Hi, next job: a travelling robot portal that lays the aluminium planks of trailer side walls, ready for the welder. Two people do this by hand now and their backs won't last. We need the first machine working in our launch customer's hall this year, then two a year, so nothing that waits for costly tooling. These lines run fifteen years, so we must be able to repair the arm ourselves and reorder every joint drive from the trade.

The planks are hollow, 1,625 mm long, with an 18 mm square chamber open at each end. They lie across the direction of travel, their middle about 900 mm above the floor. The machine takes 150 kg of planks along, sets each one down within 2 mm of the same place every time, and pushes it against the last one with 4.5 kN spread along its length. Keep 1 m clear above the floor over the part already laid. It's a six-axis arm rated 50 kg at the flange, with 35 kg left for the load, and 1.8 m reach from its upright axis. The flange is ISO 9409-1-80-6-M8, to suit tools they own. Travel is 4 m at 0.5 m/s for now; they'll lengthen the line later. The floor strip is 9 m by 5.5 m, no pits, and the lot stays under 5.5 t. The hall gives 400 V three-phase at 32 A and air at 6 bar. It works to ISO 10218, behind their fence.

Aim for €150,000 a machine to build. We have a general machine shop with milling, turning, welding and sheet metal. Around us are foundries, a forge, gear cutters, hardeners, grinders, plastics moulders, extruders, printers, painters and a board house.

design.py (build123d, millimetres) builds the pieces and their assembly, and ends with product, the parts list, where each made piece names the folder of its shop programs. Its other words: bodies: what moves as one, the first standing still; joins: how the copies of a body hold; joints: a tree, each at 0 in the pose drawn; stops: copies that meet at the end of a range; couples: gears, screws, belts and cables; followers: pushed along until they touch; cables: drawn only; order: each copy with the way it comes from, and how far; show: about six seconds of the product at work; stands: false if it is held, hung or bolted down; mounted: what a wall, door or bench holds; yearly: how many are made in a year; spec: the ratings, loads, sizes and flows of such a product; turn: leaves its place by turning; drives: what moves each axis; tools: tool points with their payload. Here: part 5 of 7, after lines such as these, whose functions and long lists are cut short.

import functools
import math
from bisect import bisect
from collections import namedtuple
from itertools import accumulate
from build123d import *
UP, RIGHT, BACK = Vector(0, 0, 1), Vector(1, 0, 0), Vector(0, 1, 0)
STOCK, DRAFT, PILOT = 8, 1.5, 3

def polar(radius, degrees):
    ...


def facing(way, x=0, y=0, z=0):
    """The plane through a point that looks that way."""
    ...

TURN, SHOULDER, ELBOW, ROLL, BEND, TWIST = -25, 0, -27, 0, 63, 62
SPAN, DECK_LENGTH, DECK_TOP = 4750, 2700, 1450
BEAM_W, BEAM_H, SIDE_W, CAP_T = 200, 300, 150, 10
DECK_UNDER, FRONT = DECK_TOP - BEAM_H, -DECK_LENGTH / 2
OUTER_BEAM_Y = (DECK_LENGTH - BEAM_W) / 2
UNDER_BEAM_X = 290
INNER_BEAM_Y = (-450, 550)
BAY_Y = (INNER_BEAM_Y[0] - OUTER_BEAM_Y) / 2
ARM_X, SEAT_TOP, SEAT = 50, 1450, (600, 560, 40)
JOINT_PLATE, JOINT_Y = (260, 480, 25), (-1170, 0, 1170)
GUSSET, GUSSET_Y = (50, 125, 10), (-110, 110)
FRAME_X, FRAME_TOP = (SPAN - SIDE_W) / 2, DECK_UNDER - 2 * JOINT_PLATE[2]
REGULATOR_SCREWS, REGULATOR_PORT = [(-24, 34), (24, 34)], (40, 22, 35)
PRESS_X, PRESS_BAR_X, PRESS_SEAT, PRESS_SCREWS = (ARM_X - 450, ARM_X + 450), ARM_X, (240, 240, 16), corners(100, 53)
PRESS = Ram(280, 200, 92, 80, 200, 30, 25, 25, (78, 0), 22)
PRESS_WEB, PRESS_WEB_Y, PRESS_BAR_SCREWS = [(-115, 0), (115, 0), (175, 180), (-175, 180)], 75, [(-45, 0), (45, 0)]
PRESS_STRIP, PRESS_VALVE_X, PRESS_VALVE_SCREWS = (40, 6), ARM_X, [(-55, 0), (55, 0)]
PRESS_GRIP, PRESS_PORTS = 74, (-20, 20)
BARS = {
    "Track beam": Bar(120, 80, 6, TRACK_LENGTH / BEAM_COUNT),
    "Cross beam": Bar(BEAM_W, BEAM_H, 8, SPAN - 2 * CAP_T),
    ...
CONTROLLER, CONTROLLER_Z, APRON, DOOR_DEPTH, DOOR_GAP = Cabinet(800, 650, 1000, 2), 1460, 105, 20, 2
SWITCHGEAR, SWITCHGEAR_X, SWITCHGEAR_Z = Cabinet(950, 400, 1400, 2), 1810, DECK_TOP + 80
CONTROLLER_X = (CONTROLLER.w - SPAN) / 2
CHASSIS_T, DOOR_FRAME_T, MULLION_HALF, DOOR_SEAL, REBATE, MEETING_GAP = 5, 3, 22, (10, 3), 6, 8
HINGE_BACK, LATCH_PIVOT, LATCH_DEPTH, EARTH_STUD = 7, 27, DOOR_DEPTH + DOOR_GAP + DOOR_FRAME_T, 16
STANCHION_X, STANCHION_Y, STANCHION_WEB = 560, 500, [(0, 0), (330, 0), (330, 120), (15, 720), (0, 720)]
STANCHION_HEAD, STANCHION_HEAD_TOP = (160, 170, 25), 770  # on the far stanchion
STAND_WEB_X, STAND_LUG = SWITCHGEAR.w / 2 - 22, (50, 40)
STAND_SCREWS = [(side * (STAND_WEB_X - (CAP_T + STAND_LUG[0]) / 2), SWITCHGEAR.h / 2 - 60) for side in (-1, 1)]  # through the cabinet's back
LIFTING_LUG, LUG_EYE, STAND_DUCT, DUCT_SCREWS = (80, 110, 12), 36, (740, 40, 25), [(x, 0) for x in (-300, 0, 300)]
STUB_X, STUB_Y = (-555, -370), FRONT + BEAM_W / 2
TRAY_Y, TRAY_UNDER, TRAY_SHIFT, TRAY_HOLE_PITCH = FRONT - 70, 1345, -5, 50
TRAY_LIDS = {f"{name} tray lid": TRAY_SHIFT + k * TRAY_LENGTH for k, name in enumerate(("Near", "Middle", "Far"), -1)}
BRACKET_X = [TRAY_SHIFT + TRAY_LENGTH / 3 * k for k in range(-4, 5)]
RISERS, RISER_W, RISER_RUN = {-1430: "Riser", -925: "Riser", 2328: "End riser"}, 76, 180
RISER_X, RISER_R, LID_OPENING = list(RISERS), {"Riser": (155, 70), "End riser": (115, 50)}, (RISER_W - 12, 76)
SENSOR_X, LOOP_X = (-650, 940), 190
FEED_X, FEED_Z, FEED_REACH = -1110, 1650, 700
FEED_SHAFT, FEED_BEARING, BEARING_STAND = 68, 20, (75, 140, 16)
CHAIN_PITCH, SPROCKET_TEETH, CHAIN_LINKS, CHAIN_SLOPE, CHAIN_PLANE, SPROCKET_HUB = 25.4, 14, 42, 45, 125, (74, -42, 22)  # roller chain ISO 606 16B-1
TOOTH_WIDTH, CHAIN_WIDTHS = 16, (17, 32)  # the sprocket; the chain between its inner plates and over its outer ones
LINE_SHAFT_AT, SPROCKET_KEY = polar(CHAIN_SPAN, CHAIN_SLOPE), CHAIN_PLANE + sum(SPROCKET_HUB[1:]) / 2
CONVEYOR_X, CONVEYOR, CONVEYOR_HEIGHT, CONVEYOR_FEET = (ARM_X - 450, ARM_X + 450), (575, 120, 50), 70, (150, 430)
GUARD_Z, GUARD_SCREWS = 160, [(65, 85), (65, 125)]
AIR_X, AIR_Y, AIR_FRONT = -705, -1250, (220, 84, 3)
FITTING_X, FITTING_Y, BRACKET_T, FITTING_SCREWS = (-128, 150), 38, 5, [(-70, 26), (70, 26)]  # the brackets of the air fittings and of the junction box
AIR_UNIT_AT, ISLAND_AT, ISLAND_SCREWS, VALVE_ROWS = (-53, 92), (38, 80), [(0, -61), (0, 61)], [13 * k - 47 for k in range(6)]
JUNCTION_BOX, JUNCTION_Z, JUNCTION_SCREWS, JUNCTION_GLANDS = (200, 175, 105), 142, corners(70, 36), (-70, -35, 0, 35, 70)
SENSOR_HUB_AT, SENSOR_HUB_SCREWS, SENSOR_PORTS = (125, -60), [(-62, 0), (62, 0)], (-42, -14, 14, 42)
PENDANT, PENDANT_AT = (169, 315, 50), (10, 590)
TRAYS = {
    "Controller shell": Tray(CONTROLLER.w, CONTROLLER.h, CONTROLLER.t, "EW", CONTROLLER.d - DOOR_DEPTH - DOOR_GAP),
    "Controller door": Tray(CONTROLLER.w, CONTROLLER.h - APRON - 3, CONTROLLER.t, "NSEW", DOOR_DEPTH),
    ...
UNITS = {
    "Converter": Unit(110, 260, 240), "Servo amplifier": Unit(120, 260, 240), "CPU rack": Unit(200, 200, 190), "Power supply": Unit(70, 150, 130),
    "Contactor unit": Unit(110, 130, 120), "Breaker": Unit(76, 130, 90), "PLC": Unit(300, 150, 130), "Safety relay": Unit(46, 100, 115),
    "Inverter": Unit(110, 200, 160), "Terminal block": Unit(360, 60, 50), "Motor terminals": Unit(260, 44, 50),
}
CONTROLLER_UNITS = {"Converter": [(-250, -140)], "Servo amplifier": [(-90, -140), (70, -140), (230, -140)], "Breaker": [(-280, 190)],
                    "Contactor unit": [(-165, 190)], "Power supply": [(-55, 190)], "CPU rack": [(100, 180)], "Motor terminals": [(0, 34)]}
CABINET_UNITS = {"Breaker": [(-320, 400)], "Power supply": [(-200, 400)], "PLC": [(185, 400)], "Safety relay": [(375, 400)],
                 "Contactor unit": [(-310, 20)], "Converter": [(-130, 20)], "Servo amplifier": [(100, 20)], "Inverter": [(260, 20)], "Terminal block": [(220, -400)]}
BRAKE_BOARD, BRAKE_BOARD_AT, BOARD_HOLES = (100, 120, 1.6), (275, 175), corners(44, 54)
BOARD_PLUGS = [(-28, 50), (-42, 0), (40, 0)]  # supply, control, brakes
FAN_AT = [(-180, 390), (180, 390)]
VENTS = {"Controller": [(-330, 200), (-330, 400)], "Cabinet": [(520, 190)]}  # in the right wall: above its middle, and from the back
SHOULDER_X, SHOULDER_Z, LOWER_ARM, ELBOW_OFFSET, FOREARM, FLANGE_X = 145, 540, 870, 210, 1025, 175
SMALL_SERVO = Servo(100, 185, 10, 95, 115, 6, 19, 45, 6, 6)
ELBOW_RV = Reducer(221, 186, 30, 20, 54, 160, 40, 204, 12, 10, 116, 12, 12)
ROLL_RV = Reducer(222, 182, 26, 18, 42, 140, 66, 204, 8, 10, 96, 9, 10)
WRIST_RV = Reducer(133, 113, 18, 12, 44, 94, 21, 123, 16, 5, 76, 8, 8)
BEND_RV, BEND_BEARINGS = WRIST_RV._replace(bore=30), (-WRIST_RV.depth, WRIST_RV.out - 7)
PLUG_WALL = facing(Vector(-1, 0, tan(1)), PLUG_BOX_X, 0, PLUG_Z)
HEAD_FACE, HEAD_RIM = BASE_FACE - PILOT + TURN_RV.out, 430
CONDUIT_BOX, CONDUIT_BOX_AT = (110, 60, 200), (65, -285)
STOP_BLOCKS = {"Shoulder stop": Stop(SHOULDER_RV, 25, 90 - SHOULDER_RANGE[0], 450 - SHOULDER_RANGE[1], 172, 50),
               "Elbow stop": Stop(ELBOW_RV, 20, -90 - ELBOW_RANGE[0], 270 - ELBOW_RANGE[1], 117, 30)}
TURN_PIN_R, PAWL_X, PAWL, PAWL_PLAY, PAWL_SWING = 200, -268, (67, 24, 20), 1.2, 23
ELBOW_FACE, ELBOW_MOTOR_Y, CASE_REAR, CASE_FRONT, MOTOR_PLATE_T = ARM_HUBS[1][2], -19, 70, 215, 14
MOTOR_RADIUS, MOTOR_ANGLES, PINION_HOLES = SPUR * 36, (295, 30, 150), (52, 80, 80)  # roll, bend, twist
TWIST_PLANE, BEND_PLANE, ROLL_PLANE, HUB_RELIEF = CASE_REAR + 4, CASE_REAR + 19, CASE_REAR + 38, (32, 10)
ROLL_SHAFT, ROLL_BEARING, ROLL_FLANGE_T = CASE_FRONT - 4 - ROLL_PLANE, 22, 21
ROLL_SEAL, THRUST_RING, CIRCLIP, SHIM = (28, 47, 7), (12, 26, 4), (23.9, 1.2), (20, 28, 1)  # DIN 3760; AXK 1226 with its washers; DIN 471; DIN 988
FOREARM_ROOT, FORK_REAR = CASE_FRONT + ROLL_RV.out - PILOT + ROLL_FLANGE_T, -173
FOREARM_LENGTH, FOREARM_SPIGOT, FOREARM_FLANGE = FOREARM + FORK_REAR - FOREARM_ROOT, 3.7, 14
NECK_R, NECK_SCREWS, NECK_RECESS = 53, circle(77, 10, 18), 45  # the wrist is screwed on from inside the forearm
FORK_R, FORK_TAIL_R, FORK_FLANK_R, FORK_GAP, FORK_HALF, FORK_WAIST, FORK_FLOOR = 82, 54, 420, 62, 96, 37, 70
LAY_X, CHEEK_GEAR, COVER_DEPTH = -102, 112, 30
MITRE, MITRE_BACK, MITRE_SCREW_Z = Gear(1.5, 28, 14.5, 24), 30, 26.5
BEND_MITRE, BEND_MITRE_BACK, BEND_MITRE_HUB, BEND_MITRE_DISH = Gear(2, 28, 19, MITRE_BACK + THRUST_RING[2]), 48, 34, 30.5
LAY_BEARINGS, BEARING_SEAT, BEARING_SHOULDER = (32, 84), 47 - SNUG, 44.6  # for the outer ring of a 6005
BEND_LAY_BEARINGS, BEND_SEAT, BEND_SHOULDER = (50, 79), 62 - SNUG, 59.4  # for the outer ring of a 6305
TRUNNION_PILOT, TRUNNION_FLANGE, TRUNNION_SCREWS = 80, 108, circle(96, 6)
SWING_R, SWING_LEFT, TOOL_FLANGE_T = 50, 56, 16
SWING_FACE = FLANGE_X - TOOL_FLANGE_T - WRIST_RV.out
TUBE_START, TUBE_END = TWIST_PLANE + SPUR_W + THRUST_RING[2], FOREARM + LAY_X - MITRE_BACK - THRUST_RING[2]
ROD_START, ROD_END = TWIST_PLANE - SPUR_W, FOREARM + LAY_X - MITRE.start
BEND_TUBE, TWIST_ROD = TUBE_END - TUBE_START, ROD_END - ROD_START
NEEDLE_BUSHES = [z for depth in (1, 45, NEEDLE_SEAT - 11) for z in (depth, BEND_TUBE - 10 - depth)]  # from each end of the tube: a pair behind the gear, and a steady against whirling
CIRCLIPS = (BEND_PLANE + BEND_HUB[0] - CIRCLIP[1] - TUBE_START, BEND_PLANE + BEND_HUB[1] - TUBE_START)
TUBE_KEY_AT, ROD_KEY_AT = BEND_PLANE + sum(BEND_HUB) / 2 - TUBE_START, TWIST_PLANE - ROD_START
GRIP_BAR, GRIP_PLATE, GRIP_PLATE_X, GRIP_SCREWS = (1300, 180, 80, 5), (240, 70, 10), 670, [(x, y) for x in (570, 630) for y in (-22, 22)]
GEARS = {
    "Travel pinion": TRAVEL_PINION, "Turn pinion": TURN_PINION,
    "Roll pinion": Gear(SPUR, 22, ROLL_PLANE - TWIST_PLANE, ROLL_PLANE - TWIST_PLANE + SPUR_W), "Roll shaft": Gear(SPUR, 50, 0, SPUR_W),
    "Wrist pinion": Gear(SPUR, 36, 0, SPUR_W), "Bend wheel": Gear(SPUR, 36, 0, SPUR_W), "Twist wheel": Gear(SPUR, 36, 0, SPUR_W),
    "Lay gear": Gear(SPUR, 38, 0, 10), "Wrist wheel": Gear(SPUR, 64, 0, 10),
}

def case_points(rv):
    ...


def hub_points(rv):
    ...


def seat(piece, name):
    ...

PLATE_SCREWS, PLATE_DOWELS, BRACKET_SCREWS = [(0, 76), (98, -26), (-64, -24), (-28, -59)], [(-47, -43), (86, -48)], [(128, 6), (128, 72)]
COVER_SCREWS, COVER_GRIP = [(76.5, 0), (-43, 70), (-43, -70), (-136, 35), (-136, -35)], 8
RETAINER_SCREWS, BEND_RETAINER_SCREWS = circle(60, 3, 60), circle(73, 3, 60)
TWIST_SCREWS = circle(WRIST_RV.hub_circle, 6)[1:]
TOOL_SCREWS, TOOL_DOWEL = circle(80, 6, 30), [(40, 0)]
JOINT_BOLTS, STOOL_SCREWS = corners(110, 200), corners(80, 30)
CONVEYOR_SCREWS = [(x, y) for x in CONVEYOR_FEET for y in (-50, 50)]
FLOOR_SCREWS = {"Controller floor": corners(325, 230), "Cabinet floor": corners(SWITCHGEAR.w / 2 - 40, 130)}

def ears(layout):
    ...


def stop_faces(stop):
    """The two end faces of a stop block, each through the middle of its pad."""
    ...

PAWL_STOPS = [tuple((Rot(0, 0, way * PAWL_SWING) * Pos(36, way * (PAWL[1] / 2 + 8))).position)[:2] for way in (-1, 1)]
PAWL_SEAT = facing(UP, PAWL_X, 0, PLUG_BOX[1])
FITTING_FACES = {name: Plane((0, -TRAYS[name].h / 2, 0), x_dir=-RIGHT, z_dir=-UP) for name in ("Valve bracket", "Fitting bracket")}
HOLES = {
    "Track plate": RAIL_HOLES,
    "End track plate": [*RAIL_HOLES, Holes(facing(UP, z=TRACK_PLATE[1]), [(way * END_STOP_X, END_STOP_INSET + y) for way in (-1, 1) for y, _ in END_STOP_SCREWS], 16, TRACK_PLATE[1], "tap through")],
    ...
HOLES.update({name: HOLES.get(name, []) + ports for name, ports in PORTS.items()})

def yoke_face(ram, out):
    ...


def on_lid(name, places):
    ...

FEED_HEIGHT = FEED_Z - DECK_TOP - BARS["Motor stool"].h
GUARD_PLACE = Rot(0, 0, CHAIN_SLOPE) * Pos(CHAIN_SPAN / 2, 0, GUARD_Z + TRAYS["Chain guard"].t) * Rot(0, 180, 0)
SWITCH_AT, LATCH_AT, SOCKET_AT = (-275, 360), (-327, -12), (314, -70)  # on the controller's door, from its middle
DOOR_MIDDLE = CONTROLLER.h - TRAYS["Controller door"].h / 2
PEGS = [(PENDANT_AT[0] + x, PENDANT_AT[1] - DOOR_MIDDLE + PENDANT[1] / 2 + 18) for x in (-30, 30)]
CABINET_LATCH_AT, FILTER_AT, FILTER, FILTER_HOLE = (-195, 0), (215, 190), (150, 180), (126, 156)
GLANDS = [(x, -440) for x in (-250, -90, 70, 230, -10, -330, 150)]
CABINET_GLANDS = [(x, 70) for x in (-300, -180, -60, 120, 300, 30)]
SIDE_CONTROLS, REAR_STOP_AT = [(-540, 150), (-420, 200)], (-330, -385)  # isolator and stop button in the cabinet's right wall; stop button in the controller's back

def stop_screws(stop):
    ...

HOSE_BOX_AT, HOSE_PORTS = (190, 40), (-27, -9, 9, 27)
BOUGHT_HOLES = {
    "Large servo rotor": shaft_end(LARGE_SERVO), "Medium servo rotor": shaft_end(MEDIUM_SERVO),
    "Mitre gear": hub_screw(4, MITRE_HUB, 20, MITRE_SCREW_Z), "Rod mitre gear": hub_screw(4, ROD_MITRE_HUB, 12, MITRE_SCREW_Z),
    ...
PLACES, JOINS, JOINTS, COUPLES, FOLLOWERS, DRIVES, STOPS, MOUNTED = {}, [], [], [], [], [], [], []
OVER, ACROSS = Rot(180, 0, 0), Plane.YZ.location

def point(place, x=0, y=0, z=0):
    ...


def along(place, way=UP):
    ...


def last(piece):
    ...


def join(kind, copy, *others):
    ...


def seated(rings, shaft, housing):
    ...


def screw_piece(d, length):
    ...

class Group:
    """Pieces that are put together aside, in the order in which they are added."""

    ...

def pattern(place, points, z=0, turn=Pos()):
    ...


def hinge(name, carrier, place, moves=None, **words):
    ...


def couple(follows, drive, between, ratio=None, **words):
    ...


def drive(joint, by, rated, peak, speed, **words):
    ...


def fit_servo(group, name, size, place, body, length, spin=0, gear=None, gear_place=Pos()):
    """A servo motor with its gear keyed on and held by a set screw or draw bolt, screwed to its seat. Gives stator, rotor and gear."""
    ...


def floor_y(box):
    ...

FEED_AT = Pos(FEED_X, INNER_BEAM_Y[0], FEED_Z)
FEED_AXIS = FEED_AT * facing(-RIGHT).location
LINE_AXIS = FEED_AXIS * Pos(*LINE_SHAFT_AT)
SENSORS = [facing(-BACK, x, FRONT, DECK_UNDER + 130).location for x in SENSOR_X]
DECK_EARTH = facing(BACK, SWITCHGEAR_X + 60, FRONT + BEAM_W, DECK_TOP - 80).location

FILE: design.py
AIR_TOP = Pos(AIR_X, AIR_Y, DECK_TOP + TRAYS["Air stand"].rise)
AIR_WALL, BOX_WALL = (AIR_TOP * facing(-BACK, x, FITTING_Y).location for x in FITTING_X)
AT_AIR_UNIT, AT_ISLAND, AT_JUNCTION = AIR_WALL * Pos(*AIR_UNIT_AT), AIR_WALL * Pos(*ISLAND_AT), BOX_WALL * Pos(0, JUNCTION_Z)
AT_SENSOR_HUB = AIR_TOP * Pos(*SENSOR_HUB_AT, -TRAYS["Air stand"].t) * OVER
SWITCHGEAR_BACK = facing(-BACK, SWITCHGEAR_X, FRONT + SWITCHGEAR.d, SWITCHGEAR_Z + SWITCHGEAR.h / 2).location
AT_UNDER_BEAM = Pos(UNDER_BEAM_X, INNER_BEAM_Y[0], DECK_UNDER - BARS["Under beam"].h / 2)
AT_PRESS = [Pos(x, INNER_BEAM_Y[0], DECK_UNDER - PRESS_WEB[2][1] - PRESS_SEAT[2]) * Rot(0, 0, 90) * OVER for x in PRESS_X]
AT_PRESS_VALVE = AT_UNDER_BEAM * HOLES["Under beam"][0].plane.location


def weld_press_seats(deck, beam):
    """One seat hangs on a bracket of two webs and two ribs, the other on a block below the under beam."""
    height = PRESS_WEB[2][1]
    near, far = (Pos(x, INNER_BEAM_Y[0], DECK_UNDER - height) for x in PRESS_X)
    webs = [deck.add("Press web", near * facing(-BACK, y=way * PRESS_WEB_Y + CAP_T / 2).location, -UP, weld=[beam]) for way in (-1, 1)]
    for x, _ in PRESS_WEB[:2]:
        deck.add("Press rib", near * Pos(0.8 * x - CAP_T / 2, 0, height / 2) * ACROSS, -UP, 200, weld=[beam, *webs])
    under = deck.add("Under beam", AT_UNDER_BEAM, -UP, weld=[beam])
    block = deck.add("Press block", far * Pos(0, 0, BARS["Press block"].h / 2), -UP, weld=[under])
    for place, holders in zip(AT_PRESS, (webs, [block])):
        deck.add("Press seat", place * Pos(0, 0, -PRESS_SEAT[2]), weld=holders)

def weld_deck():
    deck, level, lengthwise = Group("deck", "portal"), DECK_TOP - BEAM_H / 2, Rot(0, 0, 90)
    front = deck.add("Cross beam", Pos(0, -OUTER_BEAM_Y, level))
    sides = [deck.add("Side beam", Pos(side * FRAME_X, 0, level) * lengthwise, BACK, weld=[front]) for side in (-1, 1)]
    pad_x = [CONTROLLER_X + x for x, _ in FLOOR_SCREWS["Controller floor"][::2]]
    bearers = [deck.add("Bearer", Pos(x, BAY_Y, top - BARS["Bearer"].h / 2) * lengthwise, BACK, weld=[front])
               for x, top in ((ARM_X - 225, SEAT_TOP - SEAT[2]), (ARM_X + 225, SEAT_TOP - SEAT[2]), (pad_x[1], DECK_TOP))]
    inner = [deck.add("Inner beam", Pos(0, y, level), UP, 350, weld=sides + others) for y, others in zip(INNER_BEAM_Y, (bearers, []))]
    rear = deck.add("Cross beam", Pos(0, OUTER_BEAM_Y, level), BACK, weld=sides)
    deck.add("Arm seat", Pos(ARM_X, BAY_Y, SEAT_TOP - SEAT[2]), weld=bearers[:2])
    for side, beam in zip((-1, 1), sides):
        frame = Pos(side * FRAME_X, 0, DECK_UNDER) * Rot(0, 0, 90 - 90 * side)
        crossing = [front, rear][::side]
        caps = [deck.add("Beam cap", frame * Pos(SIDE_W / 2 - CAP_T, y, BEAM_H / 2) * ACROSS, weld=[cross]) for y, cross in zip((-OUTER_BEAM_Y, OUTER_BEAM_Y), crossing)]
        for y, walls, cross in zip(JOINT_Y, ([caps[0], beam], [beam, beam], [beam, caps[1]]), (crossing[:1], [], crossing[1:])):
            foot = deck.add("Deck plate", frame * Pos(0, y, -JOINT_PLATE[2]), -UP, weld=[beam] + cross)
            for offset, wall in zip(GUSSET_Y, walls):
                deck.add("Gusset", frame * facing(-BACK, SIDE_W / 2, y + offset + GUSSET[2] / 2).location, along(frame, RIGHT), weld=[foot, wall])
            for x in (-55, 55) * len(cross):
                place = frame * Pos(x, math.copysign(FRONT, y)) * Rot(0, 0, math.copysign(90, y)) * facing(-BACK, y=GUSSET[2] / 2).location
                deck.add("Gusset", place, along(place, RIGHT), weld=[foot] + cross)
    for x, beam in zip(pad_x, (sides[0], bearers[2])):
        deck.add("Controller pad", Pos(x, floor_y(CONTROLLER), DECK_TOP), weld=[front, beam])
    for side in (-1, 1):
        x = SWITCHGEAR_X + side * (SWITCHGEAR.w / 2 - 40)
        foot = deck.add("Stand foot", Pos(x, FRONT + BARS["Stand foot"].length / 2, (DECK_TOP + SWITCHGEAR_Z) / 2) * lengthwise, weld=[front, inner[0] if side < 0 else sides[1]])
        web = deck.add("Stand web", Pos(SWITCHGEAR_X + side * STAND_WEB_X - CAP_T / 2, FRONT + SWITCHGEAR.d, SWITCHGEAR_Z) * ACROSS, UP, weld=[foot])
        deck.add("Stand lug", SWITCHGEAR_BACK * Pos(*STAND_SCREWS[side > 0], -CAP_T), BACK, weld=[web])
        deck.add("Lifting lug", Pos(x - LIFTING_LUG[2] / 2, FRONT + BARS["Stand foot"].length - LIFTING_LUG[0] / 2 - 10, SWITCHGEAR_Z) * ACROSS, UP, weld=[foot])
        base, bar = Pos(side * STANCHION_X, STANCHION_Y, DECK_TOP), BARS["Stanchion"]
        post = deck.add("Stanchion", base * Pos(0, 0, bar.length / 2) * Rot(0, 90, 0), UP, weld=inner[1:])
        deck.add("Stanchion web", base * Pos(-CAP_T / 2, bar.w / 2) * ACROSS, BACK, weld=[post, inner[1]])
        deck.add("Stanchion cap", base * Pos(0, 0, bar.length), weld=[post])
    deck.add("Stanchion head", base * facing(-BACK, 0, -bar.w / 2, STANCHION_HEAD_TOP).location, weld=[post])
    deck.add("Motor stool", Pos(FEED_X, INNER_BEAM_Y[0], DECK_TOP + BARS["Motor stool"].h / 2), weld=inner[:1])
    deck.add("Bearing stand", LINE_AXIS * Pos(0, 0, FEED_BEARING - BEARING_STAND[2]), BACK, weld=inner[:1])
    deck.add("Guard lug", FEED_AXIS * Pos(0, 0, GUARD_Z - CAP_T), UP, weld=inner[:1])
    for x in CONVEYOR_X:
        deck.add("Conveyor bearer", Pos(x, sum(INNER_BEAM_Y) / 2, LINE_AXIS.position.Z - CONVEYOR_HEIGHT - BARS["Conveyor bearer"].h / 2) * lengthwise, UP, 250, weld=inner)
    weld_press_seats(deck, inner[0])
    for x in STUB_X:
        deck.add("Deck stub", Pos(x, STUB_Y, DECK_TOP + BARS["Deck stub"].h / 2) * lengthwise, UP, weld=[front])
    stand = deck.add("Air stand", AIR_TOP * OVER, UP, weld=[front])
    deck.add("Air stand front", AIR_TOP * facing(-BACK, -60, -74, -TRAYS["Air stand"].t).location, weld=[stand])
    for x in BRACKET_X:
        deck.add("Tray bracket", Pos(x, FRONT - TRAYS["Tray bracket"].h / 2, TRAY_UNDER) * Rot(0, 180, 0), -BACK, weld=[front])
    for place in SENSORS:
        deck.add("Sensor pad", place, weld=[front])
    deck.add("Earth stud", DECK_EARTH, weld=[front])
    CELL.take(deck, UP)
    CELL.screws(16, 50, [Pos(side * FRAME_X + x, middle + y, DECK_UNDER) for side in (-1, 1) for middle in JOINT_Y for x, y in JOINT_BOLTS])


TRAY_TOP = TRAY_UNDER + TRAYS["Cable tray"].rise + TRAYS["Near tray lid"].t


def equip_deck():
    duct = PLACES["Stand foot"][0] * HOLES["Stand foot"][1].plane.location
    CELL.add("Slotted duct", duct)
    CELL.screws(5, 10, pattern(duct, DUCT_SCREWS, 2), travel=60)
    for place in SENSORS:
        CELL.add("Light sensor", place * Pos(0, 0, CAP_T))
        CELL.screws(5, 12, pattern(place, HOLES["Sensor pad"][0].points, CAP_T + 4))
    trays = [CELL.add("Cable tray", Pos(x, TRAY_Y, TRAY_UNDER)) for x in TRAY_LIDS.values()]
    CELL.screws(6, 8, [Pos(x, TRAY_Y, TRAY_UNDER + TRAYS["Cable tray"].t) for x in BRACKET_X])
    for (name, middle), tray in zip(TRAY_LIDS.items(), trays):
        cover = Group(name.lower(), "portal")
        lid = cover.add(name, Pos(middle, TRAY_Y, TRAY_TOP) * OVER, rests=[tray])
        for x in on_lid(name, RISER_X):
            riser = RISERS[round(middle + x)]
            centre = Pos(middle + x, TRAY_Y - 45 + RISER_R[riser][0], TRAY_TOP)
            cheeks = [cover.add(f"{riser} cheek", centre * Pos(offset, 0) * ACROSS, UP, weld=[lid]) for offset in (-RISER_W / 2, RISER_W / 2 - 1.5)]
            cover.add(f"{riser} hood", centre * Rot(0, 0, 90), weld=cheeks)
        for x in on_lid(name, (*RISER_X, LOOP_X)):
            cover.add("Edge grommet", Pos(middle + x, TRAY_Y, TRAY_TOP) * OVER, travel=30)
        CELL.hook(cover, 14, 400)
    CELL.add("Sensor hub", AT_SENSOR_HUB, -BACK)
    CELL.screws(5, 16, pattern(AIR_TOP * Pos(*SENSOR_HUB_AT), SENSOR_HUB_SCREWS))
    air, box = Group("air fittings", "portal"), Group("junction box", "portal")
    for group, wall, (bracket, face) in zip((air, box), (AIR_WALL, BOX_WALL), FITTING_FACES.items()):
        group.add(bracket, wall * face.location.inverse())
    for piece, place, spots in (("Filter regulator", AT_AIR_UNIT, REGULATOR_SCREWS), ("Valve island", AT_ISLAND, ISLAND_SCREWS)):
        air.add(piece, place)
        air.screws(6, 10, pattern(place, spots, 4))
    box.add("Junction box", AT_JUNCTION)
    box.screws(6, 16, pattern(AT_JUNCTION, JUNCTION_SCREWS, -BRACKET_T, OVER))
    for group, x in zip((air, box), FITTING_X):
        CELL.take(group, UP)
        CELL.screws(6, 12, pattern(AIR_TOP * Pos(x, FITTING_Y), FITTING_SCREWS, BRACKET_T))


def fit_press():
    for place in AT_PRESS:
        cylinder = CELL.unit({"Press cylinder": "portal", "Press rod": "press"}, place)
        CELL.screws(10, 90, pattern(place, PRESS_SCREWS, PRESS_GRIP), travel=120)
    CELL.add("Press valve", AT_PRESS_VALVE)
    CELL.screws(6, 12, pattern(AT_PRESS_VALVE, PRESS_VALVE_SCREWS, 6))
    group, bar, yoke = Group("press bar", "press"), BARS["Press bar"], place * yoke_face(PRESS, 0).location
    middle = Pos(PRESS_BAR_X, yoke.position.Y + bar.w / 2, yoke.position.Z)
    tube = group.add("Press bar", middle)
    for way in (-1, 1):
        group.add("Press bar cap", middle * facing(way * RIGHT, way * bar.length / 2).location, weld=[tube])
    CELL.take(group, BACK, 100)
    holes = HOLES["Press bar"][0]
    CELL.screws(12, 25, pattern(middle * holes.plane.location, holes.points, -bar.wall, OVER), "press", 100)
    CELL.add("Press strip", middle * facing(BACK, y=bar.w / 2).location, body="press", glue=[tube])
    JOINTS.append({"name": "press", "type": "slide", "on": "portal", "moves": "press", "at": point(yoke), "axis": along(yoke), "range": [0, PRESS.stroke]})
    STOPS.extend({"joint": "press", "at": at, "between": cylinder[::-1]} for at in (0, PRESS.stroke))
    drive("press", cylinder, 2700, 2700, 300)


def fit_feed():
    motor, stub, line = Group("feed motor", "feed"), Group("sprocket shaft", "feed"), Group("line shaft", "line shaft")
    parts = motor.put([motor.copy("Geared motor", FEED_AT, "portal"), motor.copy("Geared motor shaft", FEED_AXIS)], UP, 0)
    shaft = stub.add("Sprocket shaft", FEED_AXIS)
    for z in (0, SPROCKET_KEY):
        stub.add("Axle key", FEED_AXIS * Pos(0, 0, z), BACK, press=[shaft])
    sprockets = [stub.add("Sprocket", FEED_AXIS * Pos(0, 0, CHAIN_PLANE))]
    stub.set_screw("Sprocket")
    motor.take(stub, -RIGHT)
    motor.add("Pinion washer", FEED_AXIS * Pos(0, 0, -FEED_SHAFT) * OVER)
    motor.screws(12, 25, [FEED_AXIS * Pos(0, 0, -FEED_SHAFT - 5) * OVER])
    CELL.take(motor, UP)
    CELL.screws(10, 30, pattern(FEED_AT, STOOL_SCREWS, 16 - FEED_HEIGHT))

    shaft, bearing, strands = line.add("Line shaft", LINE_AXIS), LINE_AXIS * Pos(0, 0, FEED_BEARING), [LINE_AXIS * Pos(0, 0, FEED_X - x) for x in CONVEYOR_X]
    for place in strands:
        line.add("Axle key", place, BACK, press=[shaft])
        line.unit({"Conveyor frame": "portal", "Conveyor belt": "portal", "Conveyor pulley": None}, place, RIGHT, 1100)
        line.set_screw("Conveyor pulley")
    line.add("Flange bearing", bearing, body="portal")
    line.add("Axle key", LINE_AXIS * Pos(0, 0, SPROCKET_KEY), BACK, press=[shaft])
    sprockets.append(line.add("Sprocket", LINE_AXIS * Pos(0, 0, CHAIN_PLANE)))
    line.set_screw("Sprocket")
    CELL.take(line, UP)
    CELL.screws(8, 16, [spot for place in strands for spot in pattern(place * facing(-BACK, y=CONVEYOR_HEIGHT - 7).location, CONVEYOR_SCREWS)])
    CELL.screws(12, 30, pattern(bearing, HOLES["Bearing stand"][0].points, 14), travel=400)
    side_play = CHAIN_WIDTHS[0] - TOOTH_WIDTH  # the chain lies against one side of the teeth
    chain = CELL.copy("Feed chain", FEED_AXIS * Pos(0, 0, CHAIN_PLANE + side_play / 2) * Rot(0, 0, CHAIN_SLOPE))
    CELL.steps.append({"put": [chain], "in_place": "wound"})
    CELL.add("Chain guard", FEED_AXIS * GUARD_PLACE, -RIGHT)
    CELL.screws(6, 12, pattern(FEED_AXIS, GUARD_SCREWS, GUARD_Z + TRAYS["Chain guard"].t))
    hinge("feed", "portal", FEED_AXIS)
    hinge("line shaft", "portal", bearing)
    couple("line shaft", "feed", sprockets[::-1], belt=chain)
    drive("feed", parts, 330, 600, 360)


TERMINALS, EARTHS = {}, {}
HINGE_SWING, CONTROLLER_SWING = 195.8, 176.7  # until the hinge meets the side wall; until the door meets the air stand


def weld_cabinet(title, box, x, z, chassis_z):
    """Shell, floor, roof, chassis and door frame. Gives the group, the shell, the frame, the place of the back wall and the chassis' face."""
    group, back = Group(title.lower(), "portal"), facing(-BACK, x, FRONT + box.d, z + box.h / 2).location
    shell = group.add(f"{title} shell", back)
    face = back * Pos(0, chassis_z, box.t + TRAYS[f"{title} chassis"].rise)
    group.add(f"{title} chassis", face * OVER, -BACK, box.d, weld=[shell])
    group.add(f"{title} floor", Pos(x, floor_y(box), z), -UP, weld=[shell])
    group.add(f"{title} roof", Pos(x, floor_y(box), z + box.h - box.t), weld=[shell])
    front, place = Group(f"{title.lower()} frame", "portal"), back * Pos(0, 0, box.d - LATCH_DEPTH)
    frame = front.add(f"{title} frame", place, weld=[shell])
    if box is SWITCHGEAR:
        half = BARS["Mullion"].w / 2
        front.add("Mullion", place * Pos(half - MULLION_HALF, 0, -half) * Rot(0, 0, 90), BACK, weld=[frame])
    group.take(front, -BACK)
    return group, shell, frame, back, face


def fit_vents(group, title, shell, back):
    for y, z in VENTS[title]:
        group.add("Air filter", back * facing(RIGHT, TRAYS[f"{title} shell"].w / 2, y, z).location * Rot(0, 0, 90), snap=[shell])


def hang_door(cabinet, shell, piece, face, box, x, z, side, swing=HINGE_SWING, stop=None):
    """Welds hinge pins and an earth stud to the shell, barrels and an earth stud to the door. Gives the door's group, the door and its joint."""
    # The door's corners are welded shut before painting; they are drawn as folded
    name, tray = piece.lower(), TRAYS[piece]
    group = Group(name, name)
    door = group.add(piece, face * Rot(0, 180, 0))
    for share in (0.22, 0.86):
        place = Pos(x + side * (box.w / 2 + 6), FRONT + DOOR_DEPTH + HINGE_BACK, z + box.h * share)
        cabinet.add("Hinge pin" if side > 0 else "Left hinge pin", place, side * RIGHT, weld=[shell])
        barrel = group.add("Hinge barrel" if side > 0 else "Left hinge barrel", place, side * RIGHT, weld=[door])
    low = 260 - tray.h / 2
    EARTHS[name] = (facing(-side * RIGHT, x + side * (box.w / 2 - box.t), FRONT + 70, face.position.Z + low).location, face * Pos(side * (tray.w / 2 - 120), low, -box.t) * OVER)
    cabinet.add("Earth stud", EARTHS[name][0], travel=100, weld=[shell])
    group.add("Earth stud", EARTHS[name][1], weld=[door])
    hinge(name, "portal", place * Rot(90 - 90 * side, 0, 0), range=[0, swing], lifts_off=True)
    STOPS.append({"joint": name, "at": swing, "between": [door, stop] if stop else [barrel, shell]})
    return group, door, JOINTS[-1]


def fit_latch(front, door, joint, frame, place):
    """A quarter turn of the lever takes the cam from behind the door frame."""
    name, pivot = f"{front.name} latch", place * Pos(0, LATCH_PIVOT)
    handle, lever = front.put([front.copy("Door handle", place), front.copy("Handle lever", pivot, name)], -BACK, 60)
    join("snap", handle, door)
    cam = front.add("Latch cam", pivot * Pos(0, 0, -LATCH_DEPTH) * OVER, body=name)
    front.screws(5, 12, [pivot * Pos(0, 0, -LATCH_DEPTH - 6) * OVER], name)
    hinge(name, front.name, pivot, holds_by=[lever, handle])
    joint.update(after={name: 90}, holds_by=[cam, frame])


def bolt_down(cabinet, floor, spots):
    """The screws go in through the door opening."""
    CELL.take(cabinet, UP)
    for x, y in spots:
        CELL.steps.append({"put": [CELL.copy("Screw M8x12", floor * Pos(x, y))], "path": [[0, 0, 160], [-x / 3, 0, 0], [0, -700, 0]]})


def fit_units(group, face, layout):
    for name, spots in layout.items():
        for k, place in enumerate(pattern(face, spots)):
            group.add(name, place, travel=600)
            TERMINALS[group.name, name, k] = place * Pos(0, 14 - UNITS[name].h / 2, UNITS[name].d + 10)
    group.screws(5, 10, pattern(face, ears(layout), 4))


CONTROLLER_DOOR = facing(-BACK, CONTROLLER_X, FRONT, CONTROLLER_Z + DOOR_MIDDLE).location
FILTER_PLACE = facing(-RIGHT, SWITCHGEAR_X - SWITCHGEAR.w / 2, FRONT + SWITCHGEAR.d - FILTER_AT[1], SWITCHGEAR_Z + FILTER_AT[0]).location
PENDANT_PLACE = CONTROLLER_DOOR * Pos(PENDANT_AT[0], PENDANT_AT[1] - DOOR_MIDDLE)
ISOLATOR, CABINET_STOP = (facing(RIGHT, SWITCHGEAR_X + SWITCHGEAR.w / 2, FRONT + SWITCHGEAR.d - y, SWITCHGEAR_Z + SWITCHGEAR.h / 2 + z).location for z, y in SIDE_CONTROLS)
CONTROLLER_STOP = facing(BACK, CONTROLLER_X + REAR_STOP_AT[0], FRONT + CONTROLLER.d, CONTROLLER_Z + CONTROLLER.h / 2 + REAR_STOP_AT[1]).location


def fit_in_panel(group, piece, place, t, onward=()):
    group.add(piece, place)
    group.steps.append({"put": [group.copy("Panel nut", place * Pos(0, 0, -t) * OVER)], "path": [along(place, -150 * UP), *onward]})


def fit_controller():
    group, shell, frame, back, face = weld_cabinet("Controller", CONTROLLER, CONTROLLER_X, CONTROLLER_Z, -40)
    group.add("Controller apron", facing(BACK, CONTROLLER_X, FRONT, CONTROLLER_Z + APRON / 2).location, -BACK, weld=[shell])
    front, door, joint = hang_door(group, shell, "Controller door", CONTROLLER_DOOR, CONTROLLER, CONTROLLER_X, CONTROLLER_Z, 1, CONTROLLER_SWING, "Air stand-1")
    group.add("Controller seal", CONTROLLER_DOOR * Pos(0, 0, -DOOR_DEPTH - DOOR_GAP), glue=[frame])
    for place in pattern(back, GLANDS):
        group.add("Grommet", place, BACK, 30)
    for k, place in enumerate(pattern(back, FAN_AT)):
        group.add("Filter fan", place * Rot(0, 180, 0), snap=[shell])
        TERMINALS["controller", "Filter fan", k] = place * Pos(40, -50, 55)
    fit_vents(group, "Controller", shell, back)
    fit_in_panel(group, "Emergency stop", CONTROLLER_STOP, CONTROLLER.t, [[-REAR_STOP_AT[0], 0, -REAR_STOP_AT[1]], [0, -CONTROLLER.d, 0]])
    fit_units(group, face, CONTROLLER_UNITS)
    board = face * Pos(*BRAKE_BOARD_AT)
    for place in pattern(board, BOARD_HOLES):
        group.add("Board spacer", place)
    group.add("Brake board", board * Pos(0, 0, 12))
    group.screws(3, 8, pattern(board, BOARD_HOLES, 12 + BRAKE_BOARD[2]))
    for k, place in enumerate(pattern(board, BOARD_PLUGS, 22 + BRAKE_BOARD[2])):
        TERMINALS["controller", "Brake board", k] = place
    bolt_down(group, Pos(CONTROLLER_X, floor_y(CONTROLLER), CONTROLLER_Z + 3), FLOOR_SCREWS["Controller floor"])
    front.add("Peg plate", CONTROLLER_DOOR)
    pegs = [front.add("Pendant peg", place * OVER, -BACK) for place in pattern(CONTROLLER_DOOR, PEGS, 4)]
    front.screws(5, 16, pattern(CONTROLLER_DOOR, PEGS, -CONTROLLER.t, OVER))
    fit_latch(front, door, joint, frame, CONTROLLER_DOOR * Pos(*LATCH_AT))
    for piece, spot in (("Main switch", SWITCH_AT), ("Pendant socket", SOCKET_AT)):
        fit_in_panel(front, piece, CONTROLLER_DOOR * Pos(*spot), CONTROLLER.t)
    CELL.hook(front, 25, 200, 20)
    parts = {"Pendant": Pos(), "Pendant screen": Pos(0, 66, PENDANT[2] - 3), "Stop button": Pos(54, 133, PENDANT[2]), "Pendant strap": Pos(16 - PENDANT[0] / 2, -82)}
    names = [CELL.copy(piece, PENDANT_PLACE * place, front.body) for piece, place in parts.items()]
    CELL.steps.append({"put": names, "path": [[0, 0, 6], [0, -100, 0]]})
    join("rests", names[0], *pegs)


def fit_switchgear():
    group, shell, frame, back, face = weld_cabinet("Cabinet", SWITCHGEAR, SWITCHGEAR_X, SWITCHGEAR_Z, 60)
    faces = {side: facing(-BACK, SWITCHGEAR_X + side * (SWITCHGEAR.w + MEETING_GAP) / 4, FRONT, SWITCHGEAR_Z + SWITCHGEAR.h / 2).location for side in (-1, 1)}
    left, right = (hang_door(group, shell, f"Cabinet {hand} door", faces[side], SWITCHGEAR, SWITCHGEAR_X, SWITCHGEAR_Z, side) for side, hand in ((-1, "left"), (1, "right")))
    for place in faces.values():
        group.add("Cabinet seal", place * Pos(0, 0, -DOOR_DEPTH - DOOR_GAP), glue=[frame])
    floor = Pos(SWITCHGEAR_X, floor_y(SWITCHGEAR), SWITCHGEAR_Z)
    for place in pattern(floor, CABINET_GLANDS):
        group.add("Grommet", place, -UP, 30)
    fit_units(group, face, CABINET_UNITS)
    group.add("Filter fan", FILTER_PLACE, snap=[shell])
    fit_vents(group, "Cabinet", shell, back)
    fit_in_panel(group, "Main switch", ISOLATOR, SWITCHGEAR.t)
    fit_in_panel(group, "Emergency stop", CABINET_STOP, SWITCHGEAR.t)
    bolt_down(group, floor * Pos(0, 0, SWITCHGEAR.t), FLOOR_SCREWS["Cabinet floor"])
    CELL.screws(8, 12, pattern(back, STAND_SCREWS, SWITCHGEAR.t), travel=SWITCHGEAR.d + 20)
    strips = [front.add("Rebate strip", Pos(SWITCHGEAR_X + side * (MEETING_GAP - REBATE) / 2, FRONT + (DOOR_DEPTH - side * REBATE) / 2, SWITCHGEAR_Z + 10), -side * RIGHT, weld=[door])
              for side, (front, door, _) in ((-1, left), (1, right))]
    fit_latch(*right, frame, faces[1] * Pos(*CABINET_LATCH_AT))
    left[2].update(after={**right[2]["after"], right[0].name: 90}, holds_by=strips)
    CELL.hook(left[0], 25, 200)
    CELL.hook(right[0], 25, 200, 20)


ARM_FOOT = Pos(ARM_X, BAY_Y, SEAT_TOP) * Rot(0, 0, 90)
AT_HEAD = ARM_FOOT * Rot(0, 0, TURN)
AT_SHOULDER = AT_HEAD * Pos(SHOULDER_X, 0, SHOULDER_Z) * Rot(0, SHOULDER, 0)
AT_LOWER_ARM = AT_SHOULDER * Plane((0, 0, 0), x_dir=UP, z_dir=-BACK).location
AT_ELBOW = AT_SHOULDER * Pos(0, 0, LOWER_ARM) * Rot(0, -ELBOW, 0)
AT_ROLL = AT_ELBOW * Pos(0, 0, ELBOW_OFFSET) * Rot(ROLL, 0, 0)
AT_FORK = AT_ROLL * Pos(FOREARM, 0)
AT_SWING = AT_FORK * Rot(0, BEND, 0)
AT_FLANGE = AT_SWING * Rot(TWIST, 0, 0) * Plane((FLANGE_X, 0, 0), x_dir=UP, z_dir=RIGHT).location
AT_GRIPPER = AT_FLANGE * Pos(0, 0, GRIP_BAR[3]) * OVER
CASE_AXIS, ROLL_AXIS = AT_ELBOW * Pos(0, 0, ELBOW_OFFSET) * ACROSS, AT_ROLL * ACROSS
FORWARD, REARWARD = along(ROLL_AXIS), along(ROLL_AXIS, -UP)
AT_TUBE = ROLL_AXIS * Pos(0, 0, TUBE_START)
AT_CONDUIT_BOX = AT_HEAD * Pos(*CONDUIT_BOX_AT, HEAD_FACE)
PLUG_FACE = ARM_FOOT * PLUG_WALL.location * Rot(0, 0, 180)


def half_pitch(teeth):
    return Rot(0, 0, 180 / teeth)


def fit_reducer(group, title, rv, housing, link, bodies, extra=()):
    """A reducer between the seat of its housing and the seat of the link that it turns."""
    parts = [group.copy(f"{title} reducer", housing, bodies[0]), group.copy(f"{title} carrier", link * Pos(0, 0, rv.out - PILOT) * OVER, bodies[1])]
    parts += [group.copy(piece, housing, body) for piece, body in extra]
    group.put(parts, along(housing), 150)
    length, stop = 5 * round((rv.flange + 1.6 * rv.case_screw) / 5), STOP_BLOCKS.get(f"{title} stop")
    shared = stop_screws(stop) if stop else []
    group.screws(rv.case_screw, length, pattern(housing, [spot for spot in case_points(rv) if spot not in shared], rv.flange), bodies[0])
    if stop:
        block, place = Group(f"{title.lower()} stop", bodies[0]), housing * Pos(0, 0, rv.flange)
        block.add(f"{title} stop", place)
        for face in stop_faces(stop):
            block.add("Stop pad", place * face.location)
        group.take(block, along(housing), 100)
        group.screws(rv.case_screw, length + stop.t, pattern(place, shared, stop.t), bodies[0])
    return parts


def fit_mitre(group, apex, shaft, piece="Mitre gear", back=MITRE_BACK):
    """The shim is chosen from the measured depth of the bearing's shoulder in its housing."""
    group.add("Mitre shim", apex * Pos(0, 0, back), along(apex, -UP))
    gear = group.add(piece, apex, along(apex, -UP), press=[shaft])
    group.set_screw(piece)
    return gear


CrossShaft = namedtuple("CrossShaft", "piece bearing seats mitre retainer screws")
TWIST_SHAFT = CrossShaft("Lay shaft", "6005", LAY_BEARINGS, ("Mitre gear", MITRE_BACK), "Bearing retainer", RETAINER_SCREWS)
BEND_SHAFT = CrossShaft("Bend lay shaft", "6305", BEND_LAY_BEARINGS, ("Bend mitre gear", BEND_MITRE_BACK), "Bend retainer", BEND_RETAINER_SCREWS)


def fit_lay_shaft(wrist, body, kind, axis, housing, spin=0):
    """A cross shaft in two bearings, with a mitre gear inside. Gives the gear and the shaft."""
    group = Group(body, body)
    shaft = group.add(kind.piece, axis)
    for z, way in zip(kind.seats, (-UP, UP)):
        seated(group.bearing(kind.bearing, axis * Pos(0, 0, z), body, "forearm", along(axis, way)), shaft, housing)
    mitre = fit_mitre(group, axis * half_pitch(MITRE.teeth) * Rot(0, 0, spin), shaft, *kind.mitre)
    wrist.take(group, along(axis), 120)
    wrist.add(kind.retainer, axis * Pos(0, 0, FORK_HALF))
    wrist.put([wrist.copy("Retainer screw", place) for place in pattern(axis, kind.screws, FORK_HALF + 2)], along(axis), 30)
    hinge(body, "forearm", axis)
    return mitre, shaft


def fit_cheek_gears(wrist, cheek, bodies, shafts):
    """The lay gear and the wheel under one cover."""
    places = (cheek * Pos(LAY_X, 0) * half_pitch(GEARS["Lay gear"].teeth), cheek)
    return [wrist.add(piece, place * Pos(0, 0, CHEEK_GEAR) * OVER, along(cheek), 40, body, press=[shaft]) for piece, place, body, shaft in zip(("Lay gear", "Wrist wheel"), places, bodies, shafts)]


def build_wrist():
    """The fork with its two long shafts, the swing housing and the gears between them."""
    wrist, shafts, swing, twist = Group("wrist", "forearm"), Group("drive shafts", "bend tube"), Group("swing", "swing"), Group("twist reducer", "twist input")
    tube = shafts.add("Bend tube", AT_TUBE)
    for z in sorted(NEEDLE_BUSHES, key=lambda z: abs(z - BEND_TUBE / 2)):
        shafts.add("Needle bush", AT_TUBE * Pos(0, 0, z), FORWARD if z > BEND_TUBE / 2 else REARWARD, min(z, BEND_TUBE - z) + 20, press=[tube])
    tube_bearing = shafts.bearing("6305", AT_FORK * Pos(FORK_REAR + 4, 0) * ACROSS, "bend tube", "forearm")
    tube_mitre = fit_mitre(shafts, AT_FORK * facing(-RIGHT, LAY_X).location, tube, *BEND_SHAFT.mitre)
    inner = Group("twist rod", "twist rod")
    rod = inner.add("Twist rod", ROLL_AXIS * Pos(0, 0, ROD_START))
    inner.add("Thrust washer", ROLL_AXIS * Pos(0, 0, TUBE_END))
    rod_mitre = inner.add("Rod mitre gear", AT_FORK * facing(-RIGHT, LAY_X).location, FORWARD, press=[rod])
    inner.set_screw("Rod mitre gear")
    shafts.take(inner, FORWARD, TWIST_ROD)
    fork = wrist.add("Wrist fork", AT_FORK)
    wrist.ports("Wrist fork", "Grease plug")
    left, right = (AT_FORK * facing(way).location for way in (BACK, -BACK))
    twist_lay = fit_lay_shaft(wrist, "twist lay shaft", TWIST_SHAFT, left * Pos(LAY_X, 0), fork)
    wrist.take(shafts, REARWARD)
    seated(tube_bearing, tube, fork)

    nose = AT_SWING * seat("Swing housing", "twist reducer").location
    _, twist_carrier, twist_input = twist.put([twist.copy("Twist reducer", nose, "swing"), twist.copy("Twist carrier", AT_FLANGE * Pos(0, 0, SWING_FACE - FLANGE_X), "flange"), twist.copy("Twist input", nose)], UP, 0)
    housing = swing.add("Swing housing", AT_SWING)
    swing.ports("Swing housing", "Grease plug")
    seated(twist.bearing("6005", nose * Pos(0, 0, -55), "twist input", "swing", along(nose, -UP)), twist_input, housing)
    nose_mitre = fit_mitre(twist, AT_SWING * ACROSS, twist_input)
    swing.take(twist, along(nose), 150)
    swing.screws(5, 20, pattern(nose, case_points(WRIST_RV), WRIST_RV.flange))
    flange = swing.add("Tool flange", AT_FLANGE, body="flange")
    swing.add("Flange cap", AT_FLANGE * Pos(0, 0, -7) * OVER, along(AT_FLANGE), body="flange", press=[flange])
    swing.screws(8, 20, pattern(AT_FLANGE, TWIST_SCREWS, -8.5), "flange")
    swing.dowels(8, 16, pattern(AT_FLANGE, TOOL_DOWEL, -9), flange, "flange")
    wrist.take(swing, along(nose), 200)

    inside = facing(BACK, y=-FORK_FLOOR - WRIST_RV.flange).location
    bend = Group("bend reducer", "forearm")
    _, bend_carrier, bend_input = bend.put([bend.copy("Bend reducer", AT_FORK * inside), bend.copy("Bend carrier", AT_SWING * inside, "swing"), bend.copy("Bend input", AT_FORK * inside, "bend input")], UP, 0)
    for z, side in zip(BEND_BEARINGS, (right, left)):
        seated(bend.bearing("6805", AT_FORK * inside * Pos(0, 0, z), "bend input", "swing", along(side)), bend_input, bend_carrier)
    wrist.take(bend, along(right), 100)
    wrist.screws(5, 20, pattern(AT_FORK * inside, case_points(WRIST_RV), 0, OVER))
    wrist.screws(8, 65, pattern(AT_SWING * inside, hub_points(WRIST_RV), 9 - WRIST_RV.depth, OVER), "swing")
    bend_lay = fit_lay_shaft(wrist, "bend lay shaft", BEND_SHAFT, right * Pos(LAY_X, 0), fork)
    support = Group("trunnion", "forearm")  # its bearing is pressed on at the bench
    trunnion = support.add("Trunnion", left)
    seated(support.bearing("6812", left * Pos(0, 0, SWING_LEFT - 10), "forearm", "swing", along(right)), trunnion, housing)
    wrist.take(support, along(left), 100)
    wrist.screws(5, 16, pattern(left, TRUNNION_SCREWS, FORK_FLOOR + 10))
    cross = fit_lay_shaft(wrist, "twist cross shaft", TWIST_SHAFT, left, trunnion, BEND)
    twist_gears = fit_cheek_gears(wrist, left, ("twist lay shaft", "twist cross shaft"), (twist_lay[1], cross[1]))
    bend_gears = fit_cheek_gears(wrist, right, ("bend lay shaft", "bend input"), (bend_lay[1], bend_input))
    for cheek in (left, right):
        wrist.add("Wrist cover", cheek * Pos(0, 0, FORK_HALF))
        wrist.screws(4, 16, pattern(cheek, COVER_SCREWS, FORK_HALF + COVER_GRIP))
        wrist.ports("Wrist cover", "Grease plug")

    hinge("bend", "forearm", left, "swing", range=[-125 - BEND, 125 - BEND])
    hinge("twist", "swing", AT_FLANGE, "flange", range=[-360 - TWIST, 360 - TWIST])  # the bare arm's range; the gripper's hoses allow less
    for body, carrier, axis in (("bend input", "forearm", right), ("twist input", "swing", nose), ("bend tube", "forearm", ROLL_AXIS), ("twist rod", "forearm", ROLL_AXIS)):
        hinge(body, carrier, axis)
    couple("bend input", "bend", [bend_input, bend_carrier], -41, unit=True)
    ratio = -GEARS["Wrist wheel"].teeth / GEARS["Lay gear"].teeth
    couple("bend lay shaft", "bend input", bend_gears, ratio)
    couple("bend tube", "bend lay shaft", [tube_mitre, bend_lay[0]], 1)
    couple("twist input", "twist", [twist_input, twist_carrier], 41, unit=True)
    couple("twist cross shaft", "twist input", [cross[0], nose_mitre], -1)
    couple("twist lay shaft", "twist cross shaft", twist_gears, ratio)
    couple("twist rod", "twist lay shaft", [rod_mitre, twist_lay[0]], 1)
    return wrist, tube, rod

def key_wheels(upper, tube, rod):
    """Both wheels slide on by hand. The twist wheel is set against the rear thrust washer, and so locates the rod in the tube."""
    def key(piece, z, body, shaft):
        copy = upper.copy(piece, ROLL_AXIS * Pos(0, 0, z), body)
        upper.steps.append({"put": [copy], "path": [along(ROLL_AXIS, 12 * RIGHT), along(ROLL_AXIS, -80 * UP)]})
        join("press", copy, shaft)

    upper.add("Circlip", AT_TUBE * Pos(0, 0, CIRCLIPS[1]), REARWARD, body="bend tube", snap=[tube])
    key("Tube key", TUBE_START + TUBE_KEY_AT, "bend tube", tube)
    bend = upper.add("Bend wheel", ROLL_AXIS * Pos(0, 0, BEND_PLANE), REARWARD, body="bend tube")
    upper.add("Circlip", AT_TUBE * Pos(0, 0, CIRCLIPS[0]), REARWARD, body="bend tube", snap=[tube])
    upper.add("Thrust washer", AT_TUBE * Pos(0, 0, -THRUST_RING[2]), REARWARD, body="twist rod")
    key("Rod key", ROD_START + ROD_KEY_AT, "twist rod", rod)
    twist = upper.add("Twist wheel", ROLL_AXIS * Pos(0, 0, TWIST_PLANE), REARWARD, body="twist rod")
    upper.set_screw("Twist wheel", "twist rod")
    return bend, twist


def build_upper_arm():
    upper, hollow, flange = Group("upper arm", "elbow housing"), Group("roll shaft", "roll shaft"), Group("roll flange", "forearm")
    housing = upper.add("Elbow housing", AT_ELBOW)
    upper.ports("Elbow housing")
    elbow_case, _ = fit_reducer(upper, "Elbow", ELBOW_RV, AT_ELBOW * seat("Elbow housing", "elbow reducer").location, AT_LOWER_ARM * seat("Lower arm", "hub 1").location, ("elbow housing", "lower arm"))
    *motor, sun = fit_servo(upper, "elbow", "Medium", AT_ELBOW * seat("Elbow housing", "elbow motor").location * Rot(0, 180, 0), "elbow housing", 25, gear="Elbow input gear")
    couple("elbow rotor", "elbow", [sun, elbow_case], -121, unit=True)
    drive("elbow", motor, 1180, 2950, 178)

    disc = ROLL_AXIS * Pos(0, 0, FOREARM_ROOT - ROLL_FLANGE_T)
    _, roll_carrier, roll_input = fit_reducer(upper, "Roll", ROLL_RV, CASE_AXIS * Pos(0, 0, CASE_FRONT), disc * OVER, ("elbow housing", "forearm"), [("Roll input", "roll shaft")])
    shaft = hollow.add("Roll shaft", CASE_AXIS * Pos(0, 0, ROLL_PLANE), press=[roll_input])
    middle = hollow.bearing("6909", CASE_AXIS * Pos(0, 0, ROLL_PLANE + ROLL_BEARING), "roll shaft", "elbow housing")
    upper.take(hollow, REARWARD)
    seal_seat = flange.add("Roll flange", disc)
    flange.add("Roll seal", disc * Pos(0, 0, PILOT), REARWARD, press=[seal_seat])
    upper.take(flange, FORWARD, 150)
    upper.screws(ROLL_RV.hub_screw, 30, pattern(disc, hub_points(ROLL_RV), ROLL_FLANGE_T - 4), "forearm")
    forearm = ROLL_AXIS * Pos(0, 0, FOREARM_ROOT)
    wrist, tube, rod = build_wrist()
    wrist.add("Forearm", forearm, REARWARD, TWIST_ROD)
    wrist.screws(6, 30, pattern(forearm, NECK_SCREWS, FOREARM_LENGTH - FOREARM_FLANGE, OVER), travel=FOREARM_LENGTH + 30)
    upper.take(wrist, FORWARD)
    for x, y in HOLES["Forearm"][0].points:
        upper.thread_in(screw_piece(8, 30), forearm * Pos(x, y, FOREARM_FLANGE), 35, (4 * x, 4 * y), "forearm")
    rear = upper.bearing("6805", CASE_AXIS * Pos(0, 0, ROLL_PLANE), "bend tube", "roll shaft", REARWARD)
    wheels = [shaft, *key_wheels(upper, tube, rod)]

    back = CASE_AXIS * Pos(0, 0, CASE_REAR - MOTOR_PLATE_T)
    pins = pattern(back, PLATE_DOWELS, MOTOR_PLATE_T + 8, OVER)
    upper.dowels(8, 16, pins[:1], housing)
    upper.add("Diamond pin", pins[1], travel=16, press=[housing])
    seated(middle, shaft, housing)
    seated(rear, tube, shaft)
    upper.add("Motor plate", back, REARWARD)
    upper.screws(8, 30, pattern(back, PLATE_SCREWS, 0, OVER))
    upper.add("Hose bracket", back * Pos(0, 0, -5), REARWARD)
    upper.screws(8, 20, pattern(back, BRACKET_SCREWS, -5, OVER))
    upper.add("Hose box", back * Pos(*HOSE_BOX_AT))
    upper.screws(6, 16, pattern(back * Pos(*HOSE_BOX_AT), BOUGHT_HOLES["Hose box"][0].points, -5, OVER))
    collar = Pos(0, 0, TWIST_PLANE - CASE_REAR + MOTOR_PLATE_T)
    trains = (("roll", "Roll pinion", collar, "roll shaft", (265, 660, 250), {}),
              ("bend", "Wrist pinion", Pos(0, 0, SMALL_SERVO.reach) * OVER, "bend tube", (245, 610, 250), {"with": "roll"}),
              ("twist", "Wrist pinion", collar, "twist rod", (245, 610, 360), {"with": "bend"}))
    for (name, gear, gear_place, driven, rating, words), angle, wheel, plugs in zip(trains, MOTOR_ANGLES, wheels, (0, 0, -90)):
        teeth = GEARS[gear].teeth
        ratio = GEARS[wheel.rpartition("-")[0]].teeth / teeth
        in_mesh = (angle * (1 + ratio) + 180 + 180 / teeth - plugs) % (360 / teeth)
        *motor, pinion = fit_servo(upper, name, "Small", back * Pos(*polar(MOTOR_RADIUS, angle)) * Rot(0, 0, plugs), "elbow housing", 20, in_mesh, gear, gear_place)
        couple(f"{name} rotor", driven, [pinion, wheel], -ratio)
        drive(name, motor, *rating, **words)
    hinge("roll", "elbow housing", CASE_AXIS * Pos(0, 0, CASE_FRONT), "forearm", range=[-360 - ROLL, 360 - ROLL])  # the bare arm's range; the gripper's hoses allow less
    hinge("roll shaft", "elbow housing", CASE_AXIS)
    couple("roll shaft", "roll", [roll_input, roll_carrier], -32.54, unit=True)
    return upper


def build_base():
    base, pivot = Group("base", "portal"), ARM_FOOT * PAWL_SEAT.location
    casting = base.add("Arm base", ARM_FOOT)
    pawl = base.add("Turn stop pawl", pivot, body="turn stop")
    base.add("Pawl pin", pivot * OVER, UP, press=[casting])
    for at, place in zip((-PAWL_SWING, PAWL_SWING), pattern(pivot, PAWL_STOPS, -22)):
        base.dowels(16, 40, [place], casting)
        STOPS.append({"joint": "turn stop", "at": at, "between": [pawl, last("Dowel 16x40")]})
    hinge("turn stop", "portal", pivot, range=[-PAWL_SWING, PAWL_SWING])
    FOLLOWERS.append({"joint": "turn stop", "between": [pawl, last("Dowel 20x60")], "pushed": True})
    return base
